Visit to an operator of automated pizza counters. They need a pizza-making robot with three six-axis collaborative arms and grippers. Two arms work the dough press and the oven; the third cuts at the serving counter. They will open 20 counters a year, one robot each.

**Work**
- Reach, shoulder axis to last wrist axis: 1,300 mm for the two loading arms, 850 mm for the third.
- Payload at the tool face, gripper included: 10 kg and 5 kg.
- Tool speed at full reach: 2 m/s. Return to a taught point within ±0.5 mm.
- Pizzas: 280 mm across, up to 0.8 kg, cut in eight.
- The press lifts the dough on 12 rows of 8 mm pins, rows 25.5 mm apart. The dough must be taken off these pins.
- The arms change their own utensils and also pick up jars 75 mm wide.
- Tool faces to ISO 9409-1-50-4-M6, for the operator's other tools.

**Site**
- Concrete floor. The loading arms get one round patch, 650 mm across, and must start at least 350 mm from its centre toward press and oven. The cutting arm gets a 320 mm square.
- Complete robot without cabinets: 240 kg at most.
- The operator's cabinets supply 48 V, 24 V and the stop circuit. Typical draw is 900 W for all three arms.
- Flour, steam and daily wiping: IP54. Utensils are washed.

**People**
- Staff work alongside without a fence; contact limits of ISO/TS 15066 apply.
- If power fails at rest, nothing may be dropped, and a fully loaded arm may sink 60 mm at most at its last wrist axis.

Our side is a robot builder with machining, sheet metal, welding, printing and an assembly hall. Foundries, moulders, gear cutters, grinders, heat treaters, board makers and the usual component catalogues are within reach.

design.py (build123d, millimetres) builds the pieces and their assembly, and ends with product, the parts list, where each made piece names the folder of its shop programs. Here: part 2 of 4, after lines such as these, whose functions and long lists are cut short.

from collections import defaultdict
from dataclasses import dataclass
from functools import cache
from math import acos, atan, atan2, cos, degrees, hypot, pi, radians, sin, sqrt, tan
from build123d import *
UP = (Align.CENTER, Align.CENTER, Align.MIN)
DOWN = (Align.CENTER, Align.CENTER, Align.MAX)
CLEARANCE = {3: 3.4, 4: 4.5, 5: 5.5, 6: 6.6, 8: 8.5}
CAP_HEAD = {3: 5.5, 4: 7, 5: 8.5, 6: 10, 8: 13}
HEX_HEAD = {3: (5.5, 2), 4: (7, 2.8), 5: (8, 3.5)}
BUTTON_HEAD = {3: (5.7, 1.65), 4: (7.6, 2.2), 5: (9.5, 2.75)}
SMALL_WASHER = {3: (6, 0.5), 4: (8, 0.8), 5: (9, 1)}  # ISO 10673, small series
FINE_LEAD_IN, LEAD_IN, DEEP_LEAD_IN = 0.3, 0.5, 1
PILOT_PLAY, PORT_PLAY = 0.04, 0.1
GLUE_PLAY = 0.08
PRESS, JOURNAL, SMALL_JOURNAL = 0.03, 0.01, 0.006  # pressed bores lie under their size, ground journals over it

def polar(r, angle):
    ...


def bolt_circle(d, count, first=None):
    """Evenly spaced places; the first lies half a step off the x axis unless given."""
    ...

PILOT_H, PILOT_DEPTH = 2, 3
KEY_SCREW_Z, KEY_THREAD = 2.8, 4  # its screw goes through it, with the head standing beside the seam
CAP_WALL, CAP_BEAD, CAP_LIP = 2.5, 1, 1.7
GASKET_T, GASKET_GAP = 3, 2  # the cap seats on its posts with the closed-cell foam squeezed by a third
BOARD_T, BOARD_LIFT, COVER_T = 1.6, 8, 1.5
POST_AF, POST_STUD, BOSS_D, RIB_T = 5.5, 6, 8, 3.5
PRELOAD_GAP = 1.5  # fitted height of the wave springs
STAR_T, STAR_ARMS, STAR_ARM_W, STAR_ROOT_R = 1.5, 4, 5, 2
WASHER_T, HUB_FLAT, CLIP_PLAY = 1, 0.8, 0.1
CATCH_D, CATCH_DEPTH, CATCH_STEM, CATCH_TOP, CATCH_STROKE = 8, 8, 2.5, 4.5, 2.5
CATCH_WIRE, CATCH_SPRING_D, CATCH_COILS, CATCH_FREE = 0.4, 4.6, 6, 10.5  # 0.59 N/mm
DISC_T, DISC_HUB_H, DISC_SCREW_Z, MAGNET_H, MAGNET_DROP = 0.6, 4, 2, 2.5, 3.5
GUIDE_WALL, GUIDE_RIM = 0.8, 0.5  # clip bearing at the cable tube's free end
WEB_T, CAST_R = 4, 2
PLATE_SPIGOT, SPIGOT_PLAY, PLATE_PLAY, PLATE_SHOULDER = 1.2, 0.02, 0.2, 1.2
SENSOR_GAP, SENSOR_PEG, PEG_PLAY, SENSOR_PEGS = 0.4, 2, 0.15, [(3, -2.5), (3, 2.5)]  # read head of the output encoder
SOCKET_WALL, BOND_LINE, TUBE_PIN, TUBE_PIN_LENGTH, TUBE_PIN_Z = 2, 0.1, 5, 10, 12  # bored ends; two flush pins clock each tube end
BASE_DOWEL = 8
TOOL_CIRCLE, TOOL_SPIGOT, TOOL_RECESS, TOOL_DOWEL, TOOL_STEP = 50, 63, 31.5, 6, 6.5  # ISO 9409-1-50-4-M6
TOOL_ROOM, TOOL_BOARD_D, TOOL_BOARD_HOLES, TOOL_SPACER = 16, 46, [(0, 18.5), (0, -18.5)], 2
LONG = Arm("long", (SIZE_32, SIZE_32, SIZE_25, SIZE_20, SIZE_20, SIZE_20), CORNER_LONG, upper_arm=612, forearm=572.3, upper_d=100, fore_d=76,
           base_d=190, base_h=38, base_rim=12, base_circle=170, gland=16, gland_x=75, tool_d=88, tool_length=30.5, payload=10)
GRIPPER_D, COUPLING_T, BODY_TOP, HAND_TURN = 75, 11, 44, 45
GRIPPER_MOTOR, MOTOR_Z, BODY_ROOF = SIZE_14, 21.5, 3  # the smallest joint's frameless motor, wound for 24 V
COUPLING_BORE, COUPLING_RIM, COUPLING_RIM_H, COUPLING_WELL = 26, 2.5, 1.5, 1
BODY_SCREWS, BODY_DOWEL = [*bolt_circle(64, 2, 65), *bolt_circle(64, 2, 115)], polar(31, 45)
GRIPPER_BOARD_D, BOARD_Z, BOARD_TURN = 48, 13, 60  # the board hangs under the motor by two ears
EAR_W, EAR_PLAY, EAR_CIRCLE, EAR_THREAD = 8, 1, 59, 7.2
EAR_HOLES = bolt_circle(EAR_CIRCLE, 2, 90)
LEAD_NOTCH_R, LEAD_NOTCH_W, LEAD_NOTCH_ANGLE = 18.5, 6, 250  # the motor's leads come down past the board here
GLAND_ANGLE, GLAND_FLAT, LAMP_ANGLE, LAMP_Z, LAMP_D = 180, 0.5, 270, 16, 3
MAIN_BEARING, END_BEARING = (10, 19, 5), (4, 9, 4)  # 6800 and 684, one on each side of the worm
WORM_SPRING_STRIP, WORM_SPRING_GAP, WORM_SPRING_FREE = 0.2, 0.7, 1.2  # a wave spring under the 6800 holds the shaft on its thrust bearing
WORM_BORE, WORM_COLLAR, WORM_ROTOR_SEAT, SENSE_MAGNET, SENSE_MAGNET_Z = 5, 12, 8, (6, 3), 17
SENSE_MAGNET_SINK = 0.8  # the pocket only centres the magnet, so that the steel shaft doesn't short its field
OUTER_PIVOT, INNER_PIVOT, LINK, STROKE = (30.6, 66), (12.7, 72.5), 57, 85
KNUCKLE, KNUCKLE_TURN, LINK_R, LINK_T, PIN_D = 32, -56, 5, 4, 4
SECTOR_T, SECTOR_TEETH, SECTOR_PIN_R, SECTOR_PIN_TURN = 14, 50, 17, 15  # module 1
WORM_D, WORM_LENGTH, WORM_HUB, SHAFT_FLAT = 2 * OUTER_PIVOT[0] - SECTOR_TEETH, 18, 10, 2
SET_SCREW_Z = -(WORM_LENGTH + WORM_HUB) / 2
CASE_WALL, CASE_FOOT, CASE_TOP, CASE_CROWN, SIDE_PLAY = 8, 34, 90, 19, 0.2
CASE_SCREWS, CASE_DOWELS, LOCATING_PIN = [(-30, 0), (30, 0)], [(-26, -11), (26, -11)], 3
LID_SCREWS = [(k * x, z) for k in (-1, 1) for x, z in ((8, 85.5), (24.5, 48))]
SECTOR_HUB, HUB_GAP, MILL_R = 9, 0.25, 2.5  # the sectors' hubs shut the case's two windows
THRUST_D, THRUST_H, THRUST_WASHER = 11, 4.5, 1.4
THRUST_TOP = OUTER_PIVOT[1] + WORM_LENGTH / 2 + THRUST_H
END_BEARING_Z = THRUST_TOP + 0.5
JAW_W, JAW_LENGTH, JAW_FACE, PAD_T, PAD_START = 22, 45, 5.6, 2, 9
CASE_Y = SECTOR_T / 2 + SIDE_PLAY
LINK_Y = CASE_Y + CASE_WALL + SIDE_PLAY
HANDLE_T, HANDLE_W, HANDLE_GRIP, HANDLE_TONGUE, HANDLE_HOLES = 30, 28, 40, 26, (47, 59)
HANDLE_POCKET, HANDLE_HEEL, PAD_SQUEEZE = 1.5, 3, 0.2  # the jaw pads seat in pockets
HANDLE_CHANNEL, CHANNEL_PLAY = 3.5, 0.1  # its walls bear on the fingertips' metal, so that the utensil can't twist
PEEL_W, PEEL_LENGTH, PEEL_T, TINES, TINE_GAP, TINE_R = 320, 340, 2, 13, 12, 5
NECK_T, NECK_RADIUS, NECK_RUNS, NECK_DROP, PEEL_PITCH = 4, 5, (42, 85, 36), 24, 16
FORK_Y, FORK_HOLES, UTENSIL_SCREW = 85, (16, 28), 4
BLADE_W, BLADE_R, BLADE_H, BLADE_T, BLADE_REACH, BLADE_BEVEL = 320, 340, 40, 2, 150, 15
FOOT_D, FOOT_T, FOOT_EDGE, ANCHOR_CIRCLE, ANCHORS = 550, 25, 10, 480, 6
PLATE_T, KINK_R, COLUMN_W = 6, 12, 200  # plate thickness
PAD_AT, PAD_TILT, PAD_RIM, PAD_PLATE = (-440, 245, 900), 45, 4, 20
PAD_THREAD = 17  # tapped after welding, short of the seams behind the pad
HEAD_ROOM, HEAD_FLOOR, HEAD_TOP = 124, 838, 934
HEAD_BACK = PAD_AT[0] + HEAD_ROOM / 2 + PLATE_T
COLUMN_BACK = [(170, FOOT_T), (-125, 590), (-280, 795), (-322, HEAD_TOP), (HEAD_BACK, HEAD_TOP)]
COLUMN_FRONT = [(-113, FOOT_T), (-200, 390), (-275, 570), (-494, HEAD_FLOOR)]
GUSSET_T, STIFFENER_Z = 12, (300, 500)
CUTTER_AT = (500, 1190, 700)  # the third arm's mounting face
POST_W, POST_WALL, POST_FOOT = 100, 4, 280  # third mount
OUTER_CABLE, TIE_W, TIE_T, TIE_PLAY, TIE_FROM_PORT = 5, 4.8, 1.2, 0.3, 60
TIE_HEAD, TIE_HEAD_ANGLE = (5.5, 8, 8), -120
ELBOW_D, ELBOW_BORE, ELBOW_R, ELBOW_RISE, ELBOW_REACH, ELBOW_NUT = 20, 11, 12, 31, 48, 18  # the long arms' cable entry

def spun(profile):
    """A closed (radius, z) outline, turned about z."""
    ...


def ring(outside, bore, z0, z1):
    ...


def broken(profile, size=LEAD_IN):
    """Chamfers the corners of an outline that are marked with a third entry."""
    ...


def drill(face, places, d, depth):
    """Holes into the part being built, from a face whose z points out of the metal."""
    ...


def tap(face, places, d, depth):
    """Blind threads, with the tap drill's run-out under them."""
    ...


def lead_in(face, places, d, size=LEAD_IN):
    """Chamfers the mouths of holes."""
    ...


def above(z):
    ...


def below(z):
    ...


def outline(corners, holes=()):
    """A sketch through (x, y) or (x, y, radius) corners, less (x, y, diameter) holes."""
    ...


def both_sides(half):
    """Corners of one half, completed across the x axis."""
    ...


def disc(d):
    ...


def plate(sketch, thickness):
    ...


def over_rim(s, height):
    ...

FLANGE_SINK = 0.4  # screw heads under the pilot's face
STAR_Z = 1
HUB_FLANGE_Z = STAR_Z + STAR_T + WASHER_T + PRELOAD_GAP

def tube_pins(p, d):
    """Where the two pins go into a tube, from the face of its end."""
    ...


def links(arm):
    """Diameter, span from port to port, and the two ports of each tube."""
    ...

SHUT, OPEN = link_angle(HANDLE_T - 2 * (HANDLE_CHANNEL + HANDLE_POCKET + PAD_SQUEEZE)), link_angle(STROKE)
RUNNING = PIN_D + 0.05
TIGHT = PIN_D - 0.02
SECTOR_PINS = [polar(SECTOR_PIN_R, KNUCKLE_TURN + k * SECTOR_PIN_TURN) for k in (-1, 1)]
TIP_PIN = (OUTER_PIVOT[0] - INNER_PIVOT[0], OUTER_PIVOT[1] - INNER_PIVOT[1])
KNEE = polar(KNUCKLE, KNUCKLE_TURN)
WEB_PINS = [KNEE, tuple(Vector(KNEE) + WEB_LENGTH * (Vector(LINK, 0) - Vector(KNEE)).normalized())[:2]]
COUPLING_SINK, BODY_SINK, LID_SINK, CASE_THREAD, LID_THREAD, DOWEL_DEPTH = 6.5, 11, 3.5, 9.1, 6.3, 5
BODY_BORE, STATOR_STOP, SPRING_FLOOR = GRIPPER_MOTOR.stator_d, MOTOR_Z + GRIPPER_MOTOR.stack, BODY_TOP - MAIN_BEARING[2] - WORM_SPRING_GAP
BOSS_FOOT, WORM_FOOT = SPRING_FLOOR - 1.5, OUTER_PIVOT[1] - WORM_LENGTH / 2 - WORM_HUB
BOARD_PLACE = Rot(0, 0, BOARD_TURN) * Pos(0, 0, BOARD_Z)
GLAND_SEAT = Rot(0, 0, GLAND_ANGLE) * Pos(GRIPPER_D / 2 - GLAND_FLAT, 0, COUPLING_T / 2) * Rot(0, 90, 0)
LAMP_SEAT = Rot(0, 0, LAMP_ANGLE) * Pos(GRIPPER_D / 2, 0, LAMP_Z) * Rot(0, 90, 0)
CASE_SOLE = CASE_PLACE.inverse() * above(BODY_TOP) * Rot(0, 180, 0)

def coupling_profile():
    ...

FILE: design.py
def make_coupling():
    """Clamps the gripper's cable, whose slack lies in its bore. The body stands on it an eighth of a turn round, so that the two screw circles miss each other.
    Liquid gasket seals both its faces."""
    with BuildPart() as part:
        add(spun(coupling_profile()))
        top = above(COUPLING_T + COUPLING_RIM_H)
        drill(top, bolt_circle(TOOL_CIRCLE, 4), CLEARANCE[6], COUPLING_T + COUPLING_RIM_H)
        drill(top, bolt_circle(TOOL_CIRCLE, 4), CAP_HEAD[6] + 1, COUPLING_SINK + COUPLING_RIM_H)
        drill(top, [(TOOL_CIRCLE / 2, 0)], TOOL_DOWEL + 0.1, COUPLING_T + COUPLING_RIM_H)
        drill(above(COUPLING_T) * Rot(0, 0, HAND_TURN), BODY_SCREWS, 4, COUPLING_T)
        drill(above(COUPLING_T) * Rot(0, 0, HAND_TURN), [BODY_DOWEL], LOCATING_PIN - 0.02, DOWEL_DEPTH + 1)
        drill(GLAND_SEAT * above(1), [(0, 0)], 20, 1)
        drill(GLAND_SEAT, [(0, 0)], 8, 8)
        drill(GLAND_SEAT, [(0, 0)], 6.8, GRIPPER_D / 2)
    return part.part


def board_ears(play=0):
    with BuildSketch() as sketch:
        SlotCenterToCenter(EAR_CIRCLE, EAR_W + play, rotation=90)
    return sketch.sketch


def gripper_board_sketch():
    with BuildSketch() as sketch:
        Circle(GRIPPER_BOARD_D / 2)
        add(board_ears())
        with Locations(*EAR_HOLES):
            Circle(1.6, mode=Mode.SUBTRACT)
        with Locations(polar(LEAD_NOTCH_R + 5, LEAD_NOTCH_ANGLE)):
            RectangleRounded(10, LEAD_NOTCH_W, 1.5, rotation=LEAD_NOTCH_ANGLE, mode=Mode.SUBTRACT)
    return sketch.sketch


def make_gripper_board():
    return plate(gripper_board_sketch(), BOARD_T)


def gripper_body_profile():
    r, bore, seat, floor = GRIPPER_D / 2, BODY_BORE / 2, MAIN_BEARING[1] / 2, SPRING_FLOOR
    return broken([(bore, COUPLING_T, "c"), (r, COUPLING_T, "c"), (r, BODY_TOP, "c"), (seat, BODY_TOP, "c"), (seat, floor), (seat - 1.5, floor),
                   (seat - 1.5, BOSS_FOOT), (bore - 1, BOSS_FOOT), (bore - 1, STATOR_STOP), (bore, STATOR_STOP)])


def make_gripper_body():
    """Houses the motor and its board; the bearing's boss hangs inside the end winding."""
    with BuildPart() as part:
        add(spun(gripper_body_profile()))
        add(ring(BODY_BORE - 2, MAIN_BEARING[1] + 6, BOSS_FOOT, BODY_TOP - BODY_ROOF), mode=Mode.SUBTRACT)
        for face, screws in ((above(BODY_TOP), BODY_SCREWS), (below(COUPLING_T), CASE_SCREWS)):
            drill(face, screws, CLEARANCE[4], BODY_TOP - COUPLING_T)
            drill(face, screws, CAP_HEAD[4] + 0.5, BODY_SINK)
        drill(above(BODY_TOP), CASE_DOWELS, LOCATING_PIN - 0.02, DOWEL_DEPTH + 1)
        drill(above(COUPLING_T + DOWEL_DEPTH + 1), [BODY_DOWEL], LOCATING_PIN + 0.1, DOWEL_DEPTH + 1)
        drill(LAMP_SEAT, [(0, 0)], LAMP_D + 0.1, 14)
        extrude(BOARD_PLACE * above(BOARD_T) * board_ears(EAR_PLAY), COUPLING_T - BOARD_Z - BOARD_T, mode=Mode.SUBTRACT)
        tap(BOARD_PLACE * below(BOARD_T), EAR_HOLES, 3, EAR_THREAD)
    return part.part


LEAD_ANGLE = degrees(atan(1 / WORM_D))
SECTOR_STEP, BACKLASH = 360 / SECTOR_TEETH, 0.15
SECTOR_ENDS = (-2, 6)  # in pitches from the worm: the blank ends in the middle of a gap, so that every tooth is whole
SECTOR_SWEEP, CASE_WINDOW = (123, 238), (-56, 74)  # about a pivot: the room for the teeth, and the window for the lever


def case_sketch(pivot_hole):
    x, z = OUTER_PIVOT
    half = [(CASE_FOOT, BODY_TOP), (x + 6.5, BODY_TOP + 10, 6), (x + 6.5, z + 8, 6), (CASE_CROWN, CASE_TOP, 6)]
    holes = [(k * p[0], p[1], d) for k in (-1, 1) for p, d in ((OUTER_PIVOT, pivot_hole), (INNER_PIVOT, RUNNING))]
    return outline([*half, *[(-c[0], *c[1:]) for c in half[::-1]]], holes)


def gear_room():
    """The grease room round worm and sectors; the body shuts it from below."""
    r, (first, last) = SECTOR_TEETH / 2 + 1.5, SECTOR_SWEEP
    with BuildSketch() as side:
        add(outline([polar(6, first - 16), polar(r + 1, first), polar(2 * r, 180), polar(r + 1, last), polar(6, last + 16)]))
        Circle(r, mode=Mode.INTERSECT)
        fillet(side.vertices().sort_by(Axis.Y)[-1], MILL_R)
        Circle(SECTOR_HUB + HUB_GAP)
        add(outline([(0, 0), polar(15, CASE_WINDOW[0]), (20, 0), polar(15, CASE_WINDOW[1])]))
    with BuildSketch() as sketch:
        with Locations(OUTER_PIVOT):
            add(side.sketch)
        mirror(about=Plane.YZ)
        x, mouth = THRUST_D / 2 + 4, OUTER_PIVOT[0] - 12
        add(outline([(-x, BODY_TOP), (x, BODY_TOP), (x, THRUST_TOP - 1), (-x, THRUST_TOP - 1)]))
        add(outline([(-mouth, BODY_TOP - 12), (mouth, BODY_TOP - 12), (mouth, BODY_TOP + 6), (-mouth, BODY_TOP + 6)]))
    return sketch.sketch


def case_seats():
    """(diameter, depth from the sole) for the thrust bearing, which takes 1,070 N at peak torque, and for the worm shaft's end bearing."""
    return [(THRUST_D + 0.2, THRUST_TOP - BODY_TOP), (END_BEARING[1], END_BEARING_Z + END_BEARING[2] + 1 - BODY_TOP)]


def make_gear_case():
    """Holds both pivots and the worm's bearings, and so the gears' centre distance. Its sole goes on with liquid gasket."""
    with BuildPart() as part:
        extrude(above(CASE_Y) * case_sketch(TIGHT), -2 * CASE_Y - CASE_WALL)
        extrude(gear_room(), CASE_Y, both=True, mode=Mode.SUBTRACT)
        tap(above(CASE_Y), LID_SCREWS, 3, LID_THREAD)
        tap(CASE_SOLE, CASE_SCREWS, 4, CASE_THREAD)
        drill(CASE_SOLE, CASE_DOWELS, LOCATING_PIN + 0.02, DOWEL_DEPTH + 1)
        for d, depth in case_seats():
            drill(CASE_SOLE, [(0, 0)], d, depth)
        lead_in(CASE_SOLE * above(BODY_TOP - THRUST_TOP), [(0, 0)], END_BEARING[1], FINE_LEAD_IN)
    return part.part


def make_case_lid():
    """The pivot pins locate it; it goes on with liquid gasket over a filling of food-grade grease."""
    with BuildPart() as part:
        extrude(case_sketch(PIN_D + 0.02), CASE_WALL)
        drill(above(CASE_WALL), LID_SCREWS, CLEARANCE[3], CASE_WALL)
        drill(above(CASE_WALL), LID_SCREWS, CAP_HEAD[3] + 0.5, LID_SINK)
    return part.part


def worm_shaft_profile(stock=0):
    """From the encoder's magnet up: rotor, main bearing, collar, worm with thrust bearing, end bearing. Stock stands on the journals until they are ground."""
    pocket, floor = SENSE_MAGNET[0] / 2 + 0.05, SENSE_MAGNET_Z + SENSE_MAGNET[1]
    foot, hub, top = floor - SENSE_MAGNET_SINK, WORM_FOOT, END_BEARING_Z + END_BEARING[2]
    main, worm, end = (MAIN_BEARING[0] + JOURNAL) / 2 + stock, WORM_BORE / 2 + stock, (END_BEARING[0] + SMALL_JOURNAL) / 2 + stock
    return broken([(0, floor), (pocket, floor), (pocket, foot), (WORM_ROTOR_SEAT / 2, foot, "c"), (WORM_ROTOR_SEAT / 2, STATOR_STOP), (main, STATOR_STOP, "c"), (main, BODY_TOP),
                   (WORM_COLLAR / 2, BODY_TOP), (WORM_COLLAR / 2, hub), (worm, hub), (worm, END_BEARING_Z), (end, END_BEARING_Z), (end, top, "c"), (0, top)], FINE_LEAD_IN)


def make_worm_shaft():
    with BuildPart() as part:
        add(spun(worm_shaft_profile()), rotation=(0, 0, 180))
        with Locations((SHAFT_FLAT, 0, OUTER_PIVOT[1] + SET_SCREW_Z)):
            Box(1, WORM_BORE, 4, align=(Align.MIN, Align.CENTER, Align.CENTER), mode=Mode.SUBTRACT)
    return part.part


def sector_sketch(phase):
    """The blank, as it stands with the jaws on a handle: the worm lies toward -x."""
    tip, lever = SECTOR_TEETH / 2 + 1, SHUT + KNUCKLE_TURN
    first, last = 180 + (SECTOR_ENDS[0] - phase) * SECTOR_STEP, 180 + (SECTOR_ENDS[1] + phase) * SECTOR_STEP
    with BuildSketch() as sketch:
        add(outline([(0, 0), polar(tip + 1, first), polar(tip + 12, (first + last) / 2), polar(tip + 1, last)]))
        Circle(tip, mode=Mode.INTERSECT)
        add(outline([polar(8, lever - 34), (*polar(25, lever - 34), 4), (*polar(23.5, lever), 20), (*polar(24, lever + 33), 4), polar(8, lever + 14)]))
        Circle(SECTOR_HUB)
        fillet([v for v in sketch.vertices() if abs(hypot(v.X, v.Y) - SECTOR_HUB) < 0.01], MILL_R)
        Circle(RUNNING / 2, mode=Mode.SUBTRACT)
        with Locations(*[Rot(0, 0, SHUT) * Pos(*p) for p in SECTOR_PINS]):
            Circle(TIGHT / 2, mode=Mode.SUBTRACT)
    return sketch.sketch


def tooth_gap():
    """One involute gap of module 1, centred on +x."""
    pitch_r = SECTOR_TEETH / 2
    base_r = pitch_r * cos(radians(20))
    involute = lambda r: tan(acos(base_r / r)) - acos(base_r / r)
    half = lambda r: degrees((pi / 2 + BACKLASH) / (2 * pitch_r) + involute(r) - involute(pitch_r))
    flank = [polar(r, half(r)) for r in (pitch_r - 1.25, pitch_r, pitch_r + 1.2)]
    other = [(x, -y) for x, y in flank]
    with BuildSketch() as sketch:
        with BuildLine():
            ThreePointArc(*flank)
            ThreePointArc(*other)
            Line(flank[0], other[0])
            Line(flank[2], other[2])
        make_face()
    return sketch.sketch.face()


def make_sector(phase):
    """The two sectors' teeth stand half a pitch apart, as the worm's thread does on its two sides."""
    # Bronze, hobbed with the worm's lead angle and lapped in on a worm, which beds the flanks in place of a throat
    twist = degrees((SECTOR_T + 2) / WORM_D / (SECTOR_TEETH / 2))
    gap = Solid.extrude_linear_with_rotation(Pos(0, 0, -1) * Rot(0, 0, -twist / 2) * tooth_gap(), (0, 0, 0), (0, 0, SECTOR_T + 2), twist)
    with BuildPart() as part:
        extrude(sector_sketch(phase), SECTOR_T)
        with Locations(*[Rot(0, 0, 180 + (k + phase) * SECTOR_STEP) for k in range(-4, 8)]):
            add(gap, mode=Mode.SUBTRACT)
    return part.part


def bar_sketch(points, holes):
    with BuildSketch() as sketch:
        for a, b in zip(points, points[1:]):
            with Locations(((a[0] + b[0]) / 2, (a[1] + b[1]) / 2)):
                SlotCenterToCenter(hypot(b[0] - a[0], b[1] - a[1]), 2 * LINK_R, rotation=degrees(atan2(b[1] - a[1], b[0] - a[0])))
        with Locations(*holes):
            Circle(TIGHT / 2, mode=Mode.SUBTRACT)
    return sketch.sketch


def outer_link_sketch():
    """The dog leg from the sector to the fingertip; x runs from the pivot to the fingertip's pin."""
    return bar_sketch([SECTOR_PINS[1], SECTOR_PINS[0], KNEE, (LINK, 0)], [*SECTOR_PINS, *WEB_PINS, (LINK, 0)])


def make_outer_link():
    return plate(outer_link_sketch(), LINK_T)


def finger_web_sketch():
    return bar_sketch(WEB_PINS, WEB_PINS)


def make_finger_web():
    """Fills the finger between its two outer links."""
    return plate(finger_web_sketch(), SECTOR_T)


def inner_link_sketch():
    return bar_sketch([(0, 0), (LINK, 0)], [(0, 0), (LINK, 0)])


def make_inner_link():
    return plate(inner_link_sketch(), LINK_T)


def fingertip_levels():
    """(outline, half width) of tongue, jaw and boss, about the inner link's pin."""
    x, z = TIP_PIN
    tongue = [(-JAW_FACE, -5, 4), (x - 3, z - 5.5, 5), (x + 5.5, z - 5.5, 5), (x + 5.5, z + 4, 5), (5, 14, 8), (0, JAW_LENGTH), (-JAW_FACE, JAW_LENGTH)]
    jaw = [(-JAW_FACE, -4, 4), (5, -4, 4), (5, 14), (0, JAW_LENGTH), (-JAW_FACE, JAW_LENGTH)]
    boss = [(-JAW_FACE, -4, 4), (5, -4, 4), (5, 5, 4), (-JAW_FACE, 5, 4)]
    return [(outline(tongue), SECTOR_T / 2 - SIDE_PLAY), (outline(jaw), JAW_W / 2), (outline(boss), LINK_Y - SIDE_PLAY)]


def make_fingertip():
    with BuildPart() as part:
        for sketch, half in fingertip_levels():
            extrude(sketch, half, both=True)
        drill(above(LINK_Y), [(0, 0), TIP_PIN], RUNNING, 2 * LINK_Y)
    return part.part


def pad_sketch(play=0):
    return outline(both_sides([(x, JAW_W / 2 + play, 3 + play) for x in (PAD_START - play, JAW_LENGTH + play)]))


def make_jaw_pad():
    return plate(pad_sketch(), PAD_T)


def handle_sketch():
    return outline(both_sides([(x, HANDLE_W / 2, 3) for x in (-HANDLE_HEEL, HANDLE_GRIP + HANDLE_TONGUE)]))


def handle_pocket():
    return Pos(-PAD_START, 0) * pad_sketch(CHANNEL_PLAY)


def make_handle():
    with BuildPart() as part:
        extrude(handle_sketch(), HANDLE_T / 2, both=True)
        with Locations((HANDLE_GRIP, 0, 0)):
            Box(HANDLE_TONGUE, HANDLE_W, HANDLE_T, align=(Align.MIN, Align.CENTER, Align.MIN), mode=Mode.SUBTRACT)
        y = JAW_W / 2 + CHANNEL_PLAY
        channel = outline(both_sides([(-HANDLE_CHANNEL, y), (-DEEP_LEAD_IN, y), (0, y + DEEP_LEAD_IN)]))
        for face in (above(HANDLE_T / 2), below(-HANDLE_T / 2)):
            extrude(face * Rot(0, -90, 0) * channel, HANDLE_GRIP + HANDLE_TONGUE, both=True, mode=Mode.SUBTRACT)
            extrude(face * above(-HANDLE_CHANNEL) * handle_pocket(), -HANDLE_POCKET, mode=Mode.SUBTRACT)
        drill(above(0), [(x, 0) for x in HANDLE_HOLES], 5, HANDLE_T / 2)
    return part.part


def bent_section(points, thickness, radius):
    """The edge view of a strip whose right face runs through the points, with its bends."""
    ways = [atan2(b[1] - a[1], b[0] - a[0]) for a, b in zip(points, points[1:])]
    right, left = [], []
    for p, before, after in zip(points, [ways[0], *ways], [*ways, ways[-1]]):
        reach, way = thickness / cos((after - before) / 2), (after + before) / 2
        radii = [] if after == before else [radius + thickness, radius][::1 if after > before else -1]
        right.append((*p, *radii[:1]))
        left.append((p[0] - reach * sin(way), p[1] + reach * cos(way), *radii[1:]))
    return outline(right + left[::-1])


def neck_points():
    """The neck's underside: along the handle, down, and up again at the peel's pitch."""
    points = [(HANDLE_GRIP + 0.5, 0)]
    for run, angle in zip(NECK_RUNS, (0, -NECK_DROP, PEEL_PITCH)):
        points.append((points[-1][0] + polar(run, angle)[0], points[-1][1] + polar(run, angle)[1]))
    return points


def neck_plan(start, end):
    """The fork's outline, with x along its sloping run from the first bend."""
    run = NECK_RUNS[1]
    return outline(both_sides([(start, HANDLE_W / 2), (0.16 * run, HANDLE_W / 2, 12), (0.7 * run, FORK_Y + 12, 25), (end, FORK_Y + 12), (end, FORK_Y - 12),
                               (0.86 * run, FORK_Y - 12, 10), (0.46 * run, 0, 40)]))


def peel_place():
    x, z = neck_points()[2]
    return Pos(x, 0, z) * Rot(0, -PEEL_PITCH, 0)


FORK_SCREWS = [(x, k * FORK_Y) for x in FORK_HOLES for k in (-1, 1)]


def make_peel_neck():
    points = neck_points()
    with BuildPart() as part:
        extrude(Plane.XZ * bent_section(points, NECK_T, NECK_RADIUS), PEEL_W / 2, both=True)
        extrude(Pos(points[1][0], 0) * Rot(0, NECK_DROP, 0) * neck_plan(-100, 200), 100, both=True, mode=Mode.INTERSECT)
        drill(above(NECK_T), [(x, 0) for x in HANDLE_HOLES], CLEARANCE[5], NECK_T)
        drill(peel_place() * above(NECK_T), FORK_SCREWS, UTENSIL_SCREW, NECK_T)
    return part.part


def peel_sketch():
    """The tines pass between the rows of pins that lift the dough."""
    pitch = (PEEL_W + TINE_GAP) / TINES
    with BuildSketch() as sketch:
        add(outline(both_sides([(0, PEEL_W / 2, 70), (PEEL_LENGTH, PEEL_W / 2, 130)])))
        with Locations((50 + PEEL_LENGTH / 2, 0)):
            with GridLocations(1, pitch, 1, TINES - 1):
                SlotOverall(PEEL_LENGTH, TINE_GAP, mode=Mode.SUBTRACT)
        offset(amount=-TINE_R)  # in and out again rounds the tines' ends
        offset(amount=TINE_R)
        with Locations(*FORK_SCREWS):
            Circle(CLEARANCE[UTENSIL_SCREW] / 2, mode=Mode.SUBTRACT)
    return sketch.sketch


def make_peel():
    return plate(peel_sketch(), PEEL_T)


BLADE_CENTRE = HANDLE_GRIP + BLADE_REACH - BLADE_R
BLADE_SCREWS = [(BLADE_CENTRE + sqrt((BLADE_R - BLADE_H + 11) ** 2 - y * y), k * y) for y in (122, 142) for k in (-1, 1)]


def blade_frame_sketch():
    start, end = HANDLE_GRIP + 0.5, BLADE_SCREWS[0][0]
    half = [(start, 24, 8), (end - 28, BLADE_W / 2 - 4, 10), (end - 4, BLADE_W / 2 - 4, 3), (end + 16, 108, 3), (end - 22, 108, 15), (start + 42, 0, 200)]
    return outline(both_sides(half), [*[(x, 0, CLEARANCE[5]) for x in HANDLE_HOLES], *[(*p, UTENSIL_SCREW) for p in BLADE_SCREWS]])


def make_blade_frame():
    return plate(blade_frame_sketch(), NECK_T)


def blade_sketch():
    with BuildSketch() as sketch:
        with Locations((BLADE_CENTRE, 0)):
            Circle(BLADE_R)
            Circle(BLADE_R - BLADE_H, mode=Mode.SUBTRACT)
        Rectangle(BLADE_R, BLADE_W, align=(Align.MIN, Align.CENTER), mode=Mode.INTERSECT)
        with Locations(*BLADE_SCREWS):
            Circle(CLEARANCE[UTENSIL_SCREW] / 2, mode=Mode.SUBTRACT)
    return sketch.sketch


def make_blade():
    with BuildPart() as part:
        extrude(blade_sketch(), BLADE_T)
        run = 2 * BLADE_T / tan(radians(BLADE_BEVEL))
        with Locations((BLADE_CENTRE, 0)):
            add(spun([(BLADE_R + run / 2, -BLADE_T), (BLADE_R + run / 2, 2 * BLADE_T), (BLADE_R - run, 2 * BLADE_T)]), mode=Mode.SUBTRACT)
    return part.part


# ======== Pedestal and third mount, welded from plate
ANCHOR_D, ANCHOR_HOLE, ANCHOR_HEAD = 12, 13.5, 26.9  # floor anchors with the head of ISO 10642
FOOT_ANCHORS = bolt_circle(ANCHOR_CIRCLE, ANCHORS)
POST_ANCHORS = bolt_circle(POST_FOOT + 30, 4)


def square(width, radius=2):
    with BuildSketch() as sketch:
        RectangleRounded(width, width, radius)
    return sketch.sketch


def anchored(sketch, places, edge=0):
    with BuildPart() as part:
        extrude(sketch, FOOT_T)
        if edge:
            fillet(part.faces().sort_by(Axis.Z)[-1].edges(), edge)
        with Locations(*[(*p, FOOT_T) for p in places]):
            CounterSinkHole(ANCHOR_HOLE / 2, ANCHOR_HEAD / 2, counter_sink_angle=90)
    return part.part


def make_foot():
    return anchored(disc(FOOT_D), FOOT_ANCHORS, FOOT_EDGE)


def make_post_foot():
    return anchored(square(POST_FOOT, 20), POST_ANCHORS)


def strip_points(face):
    """A face of the column with its inside on the left, shortened so that its square ends just meet foot and head."""
    points = list(face if face is COLUMN_BACK else face[::-1])
    for end, near in ((0, 1), (-1, -2)):
        (x, z), (u, v) = points[end], points[near]
        cut = PLATE_T * abs((u - x) / (v - z)) / hypot(u - x, v - z) if end == 0 else 0
        points[end] = (x + (u - x) * cut, z + (v - z) * cut)
    return points


def make_column_strip(face):
    with BuildPart() as part:
        extrude(Plane.XZ * bent_section(strip_points(face), PLATE_T, KINK_R), COLUMN_W / 2 - PLATE_T, both=True)
    return part.part


def column_side_sketch():
    kinked = lambda face: [face[0], *[(*p, KINK_R + PLATE_T / 2) for p in face[1:-1]], face[-1]]
    return outline([*kinked(COLUMN_BACK), (HEAD_BACK, HEAD_FLOOR), *kinked(COLUMN_FRONT)[::-1]])


def make_column_side():
    return plate(column_side_sketch(), PLATE_T)


def column_x(face, z, inward=0):
    """Where a face of the column, or the inside of its plate, lies at a height."""
    (x0, z0), (x1, z1) = next(pair for pair in zip(face, face[1:]) if pair[1][1] >= z)
    return x0 + (x1 - x0) * (z - z0) / (z1 - z0) + inward * PLATE_T * hypot(x1 - x0, z1 - z0) / (z1 - z0)


def stiffener_sketch(z):
    y = COLUMN_W / 2 - PLATE_T
    front, back = column_x(COLUMN_FRONT, z, 1), column_x(COLUMN_BACK, z + PLATE_T, -1)
    return outline(both_sides([(front, y), (back, y)]), [((front + back) / 2, 0, 60)])


def make_stiffener(z):
    return plate(stiffener_sketch(z), PLATE_T)


def head_end(z):
    """Where the back of a pad lies at a height."""
    return PAD_AT[1] + (PAD_AT[2] - z) / tan(radians(PAD_TILT)) - PAD_PLATE / sin(radians(PAD_TILT))


def head_wall_sketch():
    """In (z, y)."""
    return outline(both_sides([(z, head_end(z)) for z in (HEAD_FLOOR, HEAD_TOP)]))


def make_head_wall():
    return plate(head_wall_sketch(), PLATE_T)


def head_top_sketch():
    return outline(both_sides([(k * HEAD_ROOM / 2, head_end(HEAD_TOP)) for k in (-1, 1)]))


def make_head_top():
    return plate(head_top_sketch(), PLATE_T)


def head_floor_sketch():
    """Its holes vent column and head while they are welded and stoved."""
    return outline(both_sides([(k * HEAD_ROOM / 2, head_end(HEAD_FLOOR + PLATE_T)) for k in (-1, 1)]), [(10, 0, 60), (35, 180, 8)])


def make_head_floor():
    return plate(head_floor_sketch(), PLATE_T)


def arm_pad_sketch(arm):
    return disc(arm.base_d + 2 * PAD_RIM)


def make_arm_pad(arm):
    with BuildPart() as part:
        extrude(arm_pad_sketch(arm), -PAD_PLATE)
        drill(above(0), arm.bolts, 6.8, PAD_PLATE)
        drill(above(0), arm.bolts, 8, PAD_THREAD)
        drill(above(0), arm.dowels, BASE_DOWEL - 0.02, PAD_PLATE)
    return part.part


# Gussets stand square on the column's side: (x, z) of the tip and of the root, and the reach at the root
HEAD_GUSSET = ((-310, 700), (-435, HEAD_FLOOR), 170)
FOOT_GUSSET = ((-95, 260), (-15, FOOT_T), 75)


def gusset_sketch(gusset):
    (x0, z0), (x1, z1), reach = gusset
    length = hypot(x1 - x0, z1 - z0) - GUSSET_T / 2 * abs((x1 - x0) / (z1 - z0))
    return outline([(0, 0), (length, 0), (length, reach), (length - 8, reach), (0, 6)])


def make_gusset(gusset):
    return plate(gusset_sketch(gusset), GUSSET_T)


POST_LENGTH = CUTTER_AT[2] + 0.8 * POST_W - FOOT_T


def make_post():
    return plate(square(POST_W, 8) - square(POST_W - 2 * POST_WALL, 8 - POST_WALL), POST_LENGTH)


def post_lid_sketch():
    return outline(both_sides([(k * (POST_W / 2 - 2), POST_W / 2 - 2, 6) for k in (-1, 1)]), [(0, 0, 6)])


def make_post_lid():
    return plate(post_lid_sketch(), PLATE_T)


# ======== Bought parts, to their sizes
def hexagon(across_flats):
    with BuildSketch() as sketch:
        RegularPolygon(across_flats / 2, 6, major_radius=False)
    return sketch.sketch


def make_cap_screw(d, length):
    with BuildPart() as part:
        add(spun([(0, -length), (d / 2, -length), (d / 2, 0), (CAP_HEAD[d] / 2, 0), (CAP_HEAD[d] / 2, d), (0, d)]))
        extrude(above(d) * hexagon(0.8 * d), -d / 2, mode=Mode.SUBTRACT)
    return part.part


def make_port_screw(p):
    """A hexagon screw with its captive washer, which bridges the keyhole."""
    (washer, t), (across_flats, high) = SMALL_WASHER[p.screw], HEX_HEAD[p.screw]
    with BuildPart() as part:
        add(spun([(0, t - p.screw_length), (p.screw / 2, t - p.screw_length), (p.screw / 2, 0), (washer / 2, 0), (washer / 2, t), (0, t)]))
        extrude(above(t) * hexagon(across_flats), high)
    return part.part


def make_button_screw(d, length):
    head, high = BUTTON_HEAD[d]
    with BuildPart() as part:
        add(spun([(0, -length), (d / 2, -length), (d / 2, 0), (head / 2, 0), (head / 2, high * 0.2), (head * 0.4, high * 0.65), (head / 4, high), (0, high)]))
        extrude(above(high) * hexagon(0.62 * d), -high * 0.6, mode=Mode.SUBTRACT)
    return part.part


def make_anchor_screw():
    # The concrete floor holds its shank; drawn as far as the floor
    with BuildPart() as part:
        add(spun([(0, -FOOT_T), (ANCHOR_D / 2, -FOOT_T), (ANCHOR_D / 2, (ANCHOR_D - ANCHOR_HEAD) / 2), (ANCHOR_HEAD / 2, 0), (0, 0)]))
        extrude(hexagon(8), -4.3, mode=Mode.SUBTRACT)
    return part.part


def make_set_screw(d, length):
    with BuildPart() as part:
        add(spun(broken([(0, -length), (d / 2, -length, "c"), (d / 2, 0), (0, 0)], 0.12 * d)))
        extrude(hexagon(d / 2), -0.4 * d, mode=Mode.SUBTRACT)
    return part.part


def make_dowel(d, length):
    return spun(broken([(0, 0), (d / 2, 0, "c"), (d / 2, length, "c"), (0, length)], d / 10))


def post_thread(length):
    return min(length - 1.2, 8)


def make_hex_post(length):
    with BuildPart() as part:
        extrude(hexagon(POST_AF), length)
        Cylinder(1.5, POST_STUD, align=DOWN)
        drill(above(length), [(0, 0)], 3, post_thread(length))
    return part.part


def make_bearing_ring(race, outer):
    # The balls are a ridge on the outer ring that runs in the inner ring's groove
    bore, outside, w = race
    r, seat = bore / 2 + 0.16 * (outside - bore) + 0.05 * outer, (outside if outer else bore) / 2
    return spun([(seat, 0), (r, 0), (r, 0.2 * w), (r - 0.12 * w, w / 2), (r, 0.8 * w), (r, w), (seat, w)])


HAT_FLANGE, SPLINE_THREAD = 2.5, 10


def make_flexspline(s):
    r, z, brim = s.hat_d / 2, s.plate_z, s.plate_z - PLATE_SPIGOT - 0.7
    with BuildPart() as part:
        add(spun([(r - 0.6, s.gear_z + 2), (r, s.gear_z + 2), (r, z - HAT_FLANGE), (s.gear_d / 2 - 0.02, z - HAT_FLANGE), (s.gear_d / 2 - 0.02, z),
                  (s.spline_d / 2 + 1, z), (s.spline_d / 2 + 1, brim), (r - 0.6, brim)]))
        drill(above(z), s.ring_holes, CLEARANCE[s.gear_screw], HAT_FLANGE)
    return part.part


def raceway(s, play):
    """The vee between the crossed roller bearing's rings, from the output inward."""
    r, z = s.spline_d / 2 + play, s.plate_z - (s.ring_h + HAT_FLANGE) / 2
    return [(r, z - 3), (r + 3, z), (r, z + 3)]


def make_roller_ring(s):
    z0, z1, r = s.plate_z - s.ring_h, s.plate_z - HAT_FLANGE, s.spline_d / 2 + 0.05
    with BuildPart() as part:
        add(spun([(r, z0), (s.gear_d / 2 - 0.02, z0), (s.gear_d / 2 - 0.02, z1), (r, z1), *raceway(s, 0.05)[::-1]]))
        drill(above(z1), s.ring_holes, CLEARANCE[s.gear_screw], s.ring_h)
    return part.part


def make_circular_spline(s):
    r, z0, z1, teeth = s.hat_d / 2, s.gear_z, s.plate_z - HAT_FLANGE - 0.5, s.gear_z + 2 + s.hat_d / 5
    with BuildPart() as part:
        add(spun([(r + 1, z0), (s.spline_d / 2, z0), *raceway(s, 0), (s.spline_d / 2, z1), (r + 1, z1), (r + 1, teeth), (r + 0.1, teeth), (r + 0.1, z0 + 2), (r + 1, z0 + 2)]))
        drill(below(z0), s.spline_holes, s.gear_screw, SPLINE_THREAD)
    return part.part


def make_wave_generator(s):
    """Pressed on until its hub meets the fixed bearing's inner ring."""
    a, r, front, back = s.shaft, s.hat_d / 2 - 0.7, s.gear_z + 2.5, s.gear_z + 2 + s.hat_d / 5
    bore, relief, hub, stop = (a.d - PRESS) / 2, a.d / 2 + 0.1, a.d / 2 + 1.4, s.seat_z - a.bearing_w
    return spun([(bore, front), (r, front), (r, back), (hub, back), (hub, stop), (relief, stop), (relief, back + 1), (bore, back)])


def stator_profile(s, z0):
    """The stack begins at z0."""
    r, bore, z1, head = (s.stator_d - GLUE_PLAY) / 2, s.rotor_d / 2 + 0.5, z0 + s.stack, (s.winding - s.stack) / 2
    return [(bore + 1, z0 - head), (r - 2, z0 - head), (r - 2, z0), (r, z0), (r, z1), (r - 2, z1), (r - 2, z1 + head),
            (bore + 1, z1 + head), (bore + 1, z1), (bore, z1), (bore, z0), (bore + 1, z0)]


def make_stator(s):
    """The leads leave the potted winding along the axis, by a boss that goes ahead through the housing's web and clocks the stator."""
    with BuildPart() as part:
        add(spun(stator_profile(s, s.stack_z)))
        with Locations((s.lead_r, 0, s.ceiling - 1)):
            Cylinder(s.lead_hole / 2 - 0.15, WEB_T, align=UP)
    return part.part


def make_rotor(s):
    return ring(s.rotor_d, s.shaft.rotor_seat + GLUE_PLAY, s.stack_z, s.stack_z + s.stack)


def make_gripper_stator():
    return spun(stator_profile(GRIPPER_MOTOR, MOTOR_Z))


def make_gripper_rotor():
    return ring(GRIPPER_MOTOR.rotor_d, WORM_ROTOR_SEAT + GLUE_PLAY, MOTOR_Z, STATOR_STOP)


HEAD_W, HEAD_DEPTH = 12, 6
PLUNGER_D, POLE_H, YOKE_T, BUTTON_D, BUTTON_T = 2, 4, 2, 10, 2


def make_solenoid(k):
    """Stands on the board, on its two coil pins and two lugs of its frame."""
    with BuildPart() as part:
        Box(k.depth, k.width, k.height, align=UP)
        drill(above(k.height), [(0, 0)], PLUNGER_D + 0.1, k.height)
        drill(below(POLE_H), [(0, 0)], k.core + 0.1, k.height - YOKE_T - POLE_H)
    return part.part

def make_plunger(k):
    """Reaches through the board to the catch pin. Its button stands above the cover plate: with the cap off, a thumb on each button frees the brake."""
    rod, tip, core_top, neck = PLUNGER_D / 2, CATCH_TOP - BOARD_LIFT - BOARD_T, k.height - YOKE_T - CATCH_STROKE, k.height + 0.5
    return spun([(0, tip), (rod, tip), (rod, POLE_H), (k.core / 2, POLE_H), (k.core / 2, core_top), (rod, core_top), (rod, neck),
                 (BUTTON_D / 2, neck), (BUTTON_D / 2, neck + BUTTON_T), (0, neck + BUTTON_T)])


def make_read_head():
    """A fork round the disc's edge, which lies at x = 0."""
    with BuildPart() as part:
        with Locations((-4, 0, 0)):
            Box(HEAD_DEPTH + 4, HEAD_W, 8, align=(Align.MIN, Align.CENTER, Align.MIN))
        with Locations((0.6, 0, 3.4)):
            Box(5, HEAD_W, 1.8, align=(Align.MAX, Align.CENTER, Align.MIN), mode=Mode.SUBTRACT)
    return part.part


def make_output_head():
    with BuildPart() as part:
        Box(5, 8, MAGNET_DROP, align=(Align.MIN, Align.CENTER, Align.MAX))
        with Locations(*SENSOR_PEGS):
            Cylinder(SENSOR_PEG / 2, COVER_T, align=UP)
    return part.part


def make_gland(d):
    nut, length, bore, stub = {8: (11, 14, OUTER_CABLE, 6), 12: (15, 22, 6.5, 8)}[d]
    with BuildPart() as part:
        add(spun([(0, -stub), (d / 2, -stub), (d / 2, 5.5), (nut * 0.56, 5.5), (nut * 0.56, length - 5), (d / 2, length), (0, length)]))
        extrude(hexagon(nut), 3.5)
        drill(above(length), [(0, 0)], bore, length + stub)
    return part.part


ELBOW_OUTLET = Pos(0, ELBOW_REACH, ELBOW_RISE) * Rot(-90, 0, 0)


def make_elbow_gland():
    """A lock nut sets which way it points. The dome nut grips the sheath, and the bare cores go round the bend."""
    nut, grip = ELBOW_D / 2 + 1, LONG.gland / 4 + 0.5
    with BuildPart() as part:
        with BuildLine(Plane.YZ):
            FilletPolyline((0, 0), (0, ELBOW_RISE), (ELBOW_REACH - ELBOW_NUT, ELBOW_RISE), radius=ELBOW_R)
        sweep(disc(ELBOW_D) - disc(ELBOW_BORE))
        add(ring(LONG.gland, ELBOW_BORE, -8, 0))
        extrude(hexagon(ELBOW_D + 2) - disc(ELBOW_BORE), 4)
        with Locations(ELBOW_OUTLET):
            add(spun([(grip, -ELBOW_NUT), (nut, -ELBOW_NUT), (nut, 0, 6), (grip, 0)]))
    return part.part


def make_tool_socket():
    with BuildPart() as part:
        add(spun([(0, -7), (4, -7), (4, 0), (5, 0), (5, 2), (4, 2), (4, 6), (0, 6)]))
        drill(above(6), [(0, 0), *bolt_circle(4.2, 7)], 0.8, 4)
    return part.part


def make_sense_magnet():
    return plate(disc(SENSE_MAGNET[0]), SENSE_MAGNET[1])


def make_worm():
    """Module 1, one start, right hand; a groove crosses +x at z = 0."""
    r, half = WORM_D / 2, lambda rise: pi / 4 + rise * tan(radians(20))
    with BuildPart() as groove:
        with BuildLine():
            Helix(pi, pi, r)
        with BuildSketch(Plane.XZ):
            Polygon((r - 1.25, -half(-1.25)), (r + 1.2, -half(1.2)), (r + 1.2, half(1.2)), (r - 1.25, half(-1.25)), align=None)
        sweep(is_frenet=True)
    with BuildPart() as part:
        add(ring(WORM_D + 2, WORM_BORE + 0.02, -WORM_LENGTH / 2, WORM_LENGTH / 2), rotation=(0, 0, 90))
        for k in range(-4, 4):
            add(Pos(0, 0, k * pi) * groove.part, mode=Mode.SUBTRACT)
        add(ring(WORM_D, WORM_BORE + 0.02, -WORM_LENGTH / 2 - WORM_HUB, -WORM_LENGTH / 2), rotation=(0, 0, 90))
        drill(Pos(WORM_D / 2, 0, SET_SCREW_Z) * Rot(0, 90, 0), [(0, 0)], 3, WORM_D / 2)
    return part.part


def make_thrust_ring(fixed):
    # The balls and their cage are drawn with the turning washer
    split_z = THRUST_H - THRUST_WASHER
    return ring(THRUST_D, WORM_BORE + 0.2, split_z, THRUST_H) if fixed else ring(THRUST_D - 0.2, WORM_BORE + 0.02, 0, split_z)


def make_lamp():
    r, length = LAMP_D / 2, (GRIPPER_D - BODY_BORE) / 2
    return spun([(0, -length), (r, -length), (r, 0), (r + 0.4, 0), (r + 0.4, 0.4), (r / 2, 1), (0, 1)])


def make_cable_tie(d):
    """Round a tube and the gripper's cable, which lies at +x."""
    def loop(grow):
        big, small, apart = d / 2 + grow, OUTER_CABLE / 2 + TIE_PLAY + grow, (d + OUTER_CABLE) / 2 + TIE_PLAY
        angle = degrees(acos((big - small) / apart))
        (ax, ay), (bx, by) = polar(big, angle), polar(small, angle)
        with BuildSketch() as sketch:
            with BuildLine():
                ThreePointArc((ax, ay), (-big, 0), (ax, -ay))
                Line((ax, -ay), (apart + bx, -by))
                ThreePointArc((apart + bx, -by), (apart + small, 0), (apart + bx, by))
                Line((apart + bx, by), (ax, ay))
            make_face()
        return sketch.sketch
    with BuildPart() as part:
        extrude(loop(TIE_T) - loop(0), TIE_W, dir=(0, 0, 1))
        with Locations(Rot(0, 0, TIE_HEAD_ANGLE) * Pos((d + TIE_T) / 2, 0, TIE_W / 2)):
            Box(*TIE_HEAD, align=(Align.MIN, Align.CENTER, Align.CENTER))
    return part.part


def make_seal(sizes):
    track, outside, width = sizes
    return ring(outside, track, 0, width)  # as fitted, without its lip and oversize


def wave_spring(outside, bore, strip, gap=PRELOAD_GAP):
    """Four waves, drawn 0.1 into what they press on."""
    r, low, high = bore / 2, -0.1, gap + 0.1 - strip
    section = [(-outside, low), (-0.6 * r, low), (-0.12 * r, high), (0.12 * r, high), (0.6 * r, low), (outside, low)]
    with BuildPart() as wave:
        extrude(Plane.XZ * bent_section(section, strip, 4), outside, both=True)
        extrude(outline([(0, 0), (outside, outside), (-outside, outside)]), 3, both=True, mode=Mode.INTERSECT)
    with BuildPart() as part:
        with PolarLocations(0, 4):
            add(wave.part)
        add(ring(outside, bore, -1, 3), mode=Mode.INTERSECT)
    return part.part


def make_bearing_spring(a):
    return wave_spring(a.bearing_d - 0.4, a.bearing_d - 4, a.wave_strip)


def make_worm_spring():
    """Takes up the 0.3 by which the lengths round the worm may stray. The grip's thrust goes the other way, into the thrust bearing."""
    return wave_spring(MAIN_BEARING[1] - 0.4, MAIN_BEARING[1] - 4, WORM_SPRING_STRIP, WORM_SPRING_GAP)


def make_brake_spring(s):
    return wave_spring(s.shaft.washer_d, s.shaft.seat + 0.4, s.brake_spring[0], s.wave_height)


def make_retaining_ring(a):
    with BuildPart() as part:
        with BuildSketch():
            Circle(0.57 * a.seat)
            with Locations((a.clip_groove / 2, 0)):
                RectangleRounded(2 * a.clip_lug, 10, 1.5)
            Circle(a.clip_groove / 2, mode=Mode.SUBTRACT)
            Rectangle(a.seat, 2, align=(Align.MIN, Align.CENTER), mode=Mode.SUBTRACT)
        extrude(amount=a.clip_t)
        drill(above(a.clip_t), [((a.clip_groove + a.clip_lug) / 2, y) for y in (-3, 3)], 2, a.clip_t)
    return part.part


def make_bearing_circlip(a):
    """Two turns of flat wire, wound into the groove. It has no lugs, and leaves 1.5 mm or more round the wave generator's hub."""
    with BuildPart() as part:
        add(ring(a.bore_groove, a.bore_groove - 2 * a.spiral_wall, 0, a.clip_t))
        with Locations((0, -2, 0), (0, 2, a.clip_t)):
            Box(a.bore_groove, 2, a.clip_t, align=(Align.MIN, Align.CENTER, Align.CENTER), mode=Mode.SUBTRACT)
    return part.part


def disc_screw(a):
    return Pos(a.seat / 2 + 2, 0, DISC_SCREW_Z) * Rot(0, 90, 0)


def make_encoder_disc(a):
    bore, hub = (a.seat - 2 + PILOT_PLAY) / 2, a.seat / 2 + 2
    with BuildPart() as part:
        add(spun([(bore, 0), (a.disc_d / 2, 0), (a.disc_d / 2, DISC_T), (hub, DISC_T), (hub, DISC_HUB_H), (bore, DISC_HUB_H)]), rotation=(0, 0, 90))
        drill(disc_screw(a), [(0, 0)], 2, 4)
    return part.part


def make_tube_guide(a):
    """Slit, so that its small rim snaps through the cover plate."""
    bore, neck = a.tube / 2 + 0.1, a.tube / 2 + GUIDE_WALL
    with BuildPart() as part:
        add(spun([(bore, -GUIDE_RIM), (neck, -GUIDE_RIM), (neck + 0.35, 0), (neck, 0), (neck, COVER_T), (neck + 0.8, COVER_T),
                  (neck + 0.8, COVER_T + GUIDE_RIM), (bore, COVER_T + GUIDE_RIM)]))
        Box(a.tube, 2.5, 10, align=(Align.MIN, Align.CENTER, Align.CENTER), mode=Mode.SUBTRACT)
    return part.part


def make_magnet_ring(a):
    return ring(a.magnet_d, a.tube + GLUE_PLAY, 0, MAGNET_H)


def make_catch_spring():
    return ring(CATCH_SPRING_D, CATCH_SPRING_D - 2 * CATCH_WIRE, 0, CATCH_DEPTH - 1)


def make_spacer():
    return ring(6, 3.2, 0, TOOL_SPACER)


# ======== The robot: where each copy stands, what it moves with, and in which order it goes in
places, bodies = defaultdict(list), defaultdict(list, frame=[])
joins, joints, stops, followers, springs, couples, loops, drives, cables, tools, mounted = ([] for _ in range(11))
AXES = ("base", "shoulder", "elbow", "wrist 1", "wrist 2", "wrist 3")
X, Y, Z = (1, 0, 0), (0, 1, 0), (0, 0, 1)
BACK_X, BACK_Y, BACK_Z = (-1, 0, 0), (0, -1, 0), (0, 0, -1)


def point(frame, *at):
    return [round(v, 4) for v in (frame * Pos(*at)).position]


def way(frame, direction):
    return [round(v, 7) for v in (frame * Pos(*direction)).position - frame.position]


def copy(piece, place, body):
    places[piece].append(place)
    bodies[body].append(f"{piece}-{len(places[piece])}")
    return bodies[body][-1]


def copies(piece, face, spots, body):
    return [copy(piece, face * Pos(*p), body) for p in spots]


def put(names, frame=None, direction=Z, travel=40, twist=0):
    step = {"put": [names] if isinstance(names, str) else names}
    if frame is not None:
        step.update({"from": way(frame, direction), "travel": travel})
    if twist:
        step["turn"] = {"at": point(frame, 0, 0, 0), "axis": way(frame, Z), "angle": twist}
    return step


def group(name, steps, *how, **more):
    return [{"group": name, "steps": steps}, put("@" + name, *how, **more)]


def join(how, first, *others):
    joins.extend([first, other, how] for other in others)


def hinge(name, on, moves, frame, **more):
    joints.append({"name": name, "type": "hinge", "on": on, "moves": moves, "at": point(frame, 0, 0, 0), "axis": way(frame, Z), **more})


def cable(d, finish, *stations):
    """Each station is a body, a frame, a point in it and a direction; without one the cable runs smoothly between its neighbours."""
    points = [point(frame, *at) for _, frame, at, _ in stations]
    chords = [(Vector(b) - Vector(a)).normalized() for a, b in zip(points, points[1:])]
    smooth = [way(Pos(), (a + b).normalized()) for a, b in zip([chords[0], *chords], [*chords, chords[-1]])]
    cables.append({"d": d, "finish": finish, "through": [[body, p, way(frame, to) if to else free] for (body, frame, _, to), p, free in zip(stations, points, smooth)]})


def reverse(stations):
    return [(body, frame, at, tuple(-v for v in to)) for body, frame, at, to in stations[::-1]]


def port_screws(face, p, body):
    """Stand in a port before the flange is hung on them."""
    return put(copies(f"Port screw M{p.screw}", face * above(p.flange_t), p.holes, body), face, Z, 20)


def lock_port(face, p, body):
    """Once the flange is twisted home, the key is laid into pocket and notch, and screwed down."""
    top = face * p.key_seat * above(p.key)
    return [put(copy(f"Port key {p.key}", top * below(0), body), top, Z, 30), put(copy(f"Key screw {p.key + KEY_THREAD}", top, body), top, Z, 30)]


def fit_cap(s, f, body):
    """The gasket is stuck into the cap on the bench, and goes on and off with it."""
    cap, gasket = copy(f"Cap {s.name}", f, body), copy(f"Cap gasket {s.name}", f * over_rim(s, GASKET_GAP) * above(-GASKET_T), body)
    join("glue", cap, gasket)
    return [*group(f"{cap} with gasket", [put(cap), put(gasket, f * s.rim.location, BACK_Z, 60)], f, Z, 60),
            put(copies("Cap screw", f * above(s.cap_seat + CAP_WALL), s.posts, body), f, Z, 20)]


def build_module(name, s, f, turned, case, out):
    """One joint: its housing stands at f on the body case, its flange at turned on the body out. Gives its steps."""
    a, n, spin, far = s.shaft, s.name, name + " rotor", s.height + 20
    at = lambda z, angle=0, r=0: f * Rot(0, 0, angle) * Pos(r, 0, z)
    front, back = (f, BACK_Z, far), (f, Z, 70)
    housing, stator = copy(f"Housing {n}", f, case), copy(f"Stator {n}", f, case)
    shaft, rotor = copy(f"Motor shaft {n}", f, spin), copy(f"Rotor {n}", f, spin)
    fore, rear = ([copy(f"Bearing {a.bearing} outer ring", at(z), case), copy(f"Bearing {a.bearing} inner ring", at(z), spin)] for z in (s.seat_z - a.bearing_w, s.ceiling))
    bearing_plate, plate_seal = copy(f"Bearing plate {n}", f, case), copy(f"Shaft seal {a.rotor_seat}", at(s.seat_z + PLATE_SHOULDER), case)
    reducer = [copy(f"{piece} {n}", turned if body == out else f, body)
               for piece, body in (("Flexspline", case), ("Crossed roller ring", case), ("Circular spline", out), ("Wave generator", spin))]
    flange, tube = copy(f"Output flange {n}", turned, out), copy(f"Cable tube {n}", turned, out)
    flange_seal, slide_ring, band = copy(f"Shaft seal {a.flange_seal[0]}", at(s.seal_z), out), copy(f"Slide ring {n}", f, case), copy(f"Band {s.port.d}", f, out)
    hub, clip = copy(f"Brake hub {a.d}", at(s.catch_z), spin), copy(f"Retaining ring {a.seat}", at(s.catch_z + STAR_Z - WASHER_T - a.clip_t), spin)
    washers = [copy(f"Friction washer {a.d}", at(s.catch_z + z), spin) for z in (STAR_Z + STAR_T, STAR_Z - WASHER_T)]
    strip, nested, *_ = s.brake_spring
    waves = [copy(f"Brake wave spring {n}", at(s.catch_z + HUB_FLANGE_Z - PRELOAD_GAP + k * strip), spin) for k in reversed(range(nested))]
    # Drawn with no arm of the star over a catch
    star = copy(f"Brake star {a.d}", at(s.catch_z + STAR_Z, s.catch_angles[0] + 180 / STAR_ARMS / len(s.catch_angles)), name + " brake star")
    board, catch_springs, pins, solenoids = copy(f"Drive board {n}", at(s.boss_z), case), [], [], []
    code_disc, head = copy(f"Motor encoder disc {a.disc_d}", at(s.disc_z), spin), copy("Motor encoder head", at(s.board_top, s.head_angle, a.disc_d / 2), case)
    magnet, cover = copy(f"Output encoder ring {a.tube}", at(s.cover_z - MAGNET_DROP), out), copy(f"Cover plate {n}", at(s.cover_z), case)
    sensor, guide = copy("Output encoder head", at(s.cover_z) * s.sensor, case), copy(f"Cable tube guide {a.tube}", at(s.cover_z, 180), case)
    join("glue", housing, stator)
    join("glue", shaft, rotor)
    join("glue", tube, magnet)
    join("glue", cover, sensor)
    join("press", shaft, fore[1], rear[1], reducer[3], hub)
    join("press", housing, slide_ring)
    join("press", bearing_plate, plate_seal)
    join("press", flange, flange_seal, band, tube)
    join("snap", guide, cover)
    join("solder", board, head)
    hinge(spin, case, spin, at(s.stack_z))
    hinge(name + " brake star", spin, name + " brake star", at(s.catch_z + STAR_Z + STAR_T / 2), holds_by=[washers[0], star])
    # Each catch is drawn released. Its solenoid holds it down only while the coil is on; without current the spring lifts catch and plunger
    stroke = {"type": "slide", "on": case, "axis": way(f, Z), "range": [0, CATCH_STROKE]}
    for count, angle in enumerate(s.catch_angles, 1):
        catch, release = f"{name} brake catch {count}", f"{name} brake release {count}"
        low, high = at(s.catch_z, angle, a.catch_r), at(s.board_top, angle, a.catch_r)
        catch_spring, pin = copy("Catch spring", low * above(-CATCH_DEPTH), case), copy("Catch pin", low, catch)
        solenoid, plunger = copy(f"Brake solenoid {a.solenoid.height}", high, case), copy(f"Brake solenoid plunger {a.solenoid.height}", high, release)
        join("solder", board, solenoid)
        joints.append({"name": release, "moves": release, "at": point(high, 0, 0, 0), "holds_by": [solenoid, plunger], **stroke})
        joints.append({"name": catch, "moves": catch, "at": point(low, 0, 0, 0), **stroke})
        stops.extend([{"joint": release, "at": end, "between": [plunger, solenoid]} for end in stroke["range"]])
        followers.append({"joint": catch, "between": [pin, plunger], "toward": 1})
        springs.append({"copy": catch_spring, "from": [case, point(low, 0, 0, -CATCH_DEPTH)], "to": [catch, point(low, 0, 0, -1)]})
        catch_springs.append(catch_spring)
        pins.append(pin)
        solenoids.extend([solenoid, plunger])
    couples.append({"follows": spin, "drive": name, "ratio": -101 if case == name else 101, "between": [reducer[3], reducer[0 if case == name else 2]], "unit": True})
    drives.append({"joint": name, "by": [stator, rotor], "rated": s.rated, "peak": s.peak, "speed": s.speed, "brake": True})
    return [put(housing), put(stator, *front), put(copy(f"Bearing wave spring {a.bearing_d}", at(s.ceiling + a.bearing_w), case), *front),
            # Shaft and plate go in as one, on a mandrel through the shaft's bore that keeps the magnets off the stator
            *group(name + " plate", [put(bearing_plate), put(plate_seal, *back), put(fore, *front), put(copy(f"Bearing circlip {a.bearing_d}", at(s.clip_z), case), *front),
                                     *group(name + " shaft", [put(shaft), put(rotor, *front), put(rear, *back)], *back)], *front),
            put(reducer, *front), put([copy(f"Reducer screw M{s.gear_screw}", f * Pos(*p) * below(s.plate_z - s.ring_h), case) for p in s.ring_holes], *front), put(slide_ring, *front),
            # Each brake's slip torque is measured on the bench. Its hub is pressed on while the shaft's other end can still be backed, so that no force goes through the balls
            put(catch_springs, *back), put(pins, *back),
            *group(name + " brake", [put(hub), *[put(wave, *front) for wave in waves], put(washers[0], *front),
                                     put(star, *front), put(washers[1], *front), put(clip, *front)], *back),
            *group(name + " flange", [put(flange), put(flange_seal, *back)], *front),
            put(copies(f"Socket screw M{s.gear_screw}", turned * below(s.gear_screw + FLANGE_SINK - PILOT_H), s.spline_holes, out), *front), put(band, *front),
            {"group": name + " board", "steps": [put(board), put(solenoids, *back), put(head, *back)]}, put([f"@{name} board", code_disc], *back),
            put(copy("Encoder set screw", at(s.disc_z) * disc_screw(a), spin), f, X, 5),
            put(copies(f"Hex post {s.board_post}", at(s.board_top), s.posts, case), *back), *group(name + " tube", [put(tube), put(magnet, *back)], f, Z, far),
            *group(name + " cover", [put(cover), put(guide, *back), put(sensor, *front)], *back), put(copies(f"Hex post {s.cap_post}", at(s.cover_z + COVER_T), s.posts, case), *back)]


def build_tube(arm, link, f, body):
    d, span, first, last = links(arm)[link]
    tube = copy(f"{link} tube {arm.name}", f, body)
    steps = [put(tube)]
    for p, face in ((first, f), (last, f * below(span))):
        end, band = copy(f"Tube end {p.d}x{d}", face, body), copy(f"Band {p.d}", face, body)
        pins = {copy("Tube pin", face * hole * above(-TUBE_PIN_LENGTH), body): face * hole for hole in tube_pins(p, d)}
        join("glue", tube, end)
        join("press", tube, *pins)
        join("press", end, band, *pins)
        steps += [put(end, face, BACK_Z), *[put(pin, hole) for pin, hole in pins.items()], put(band, face, BACK_Z)]
    return steps
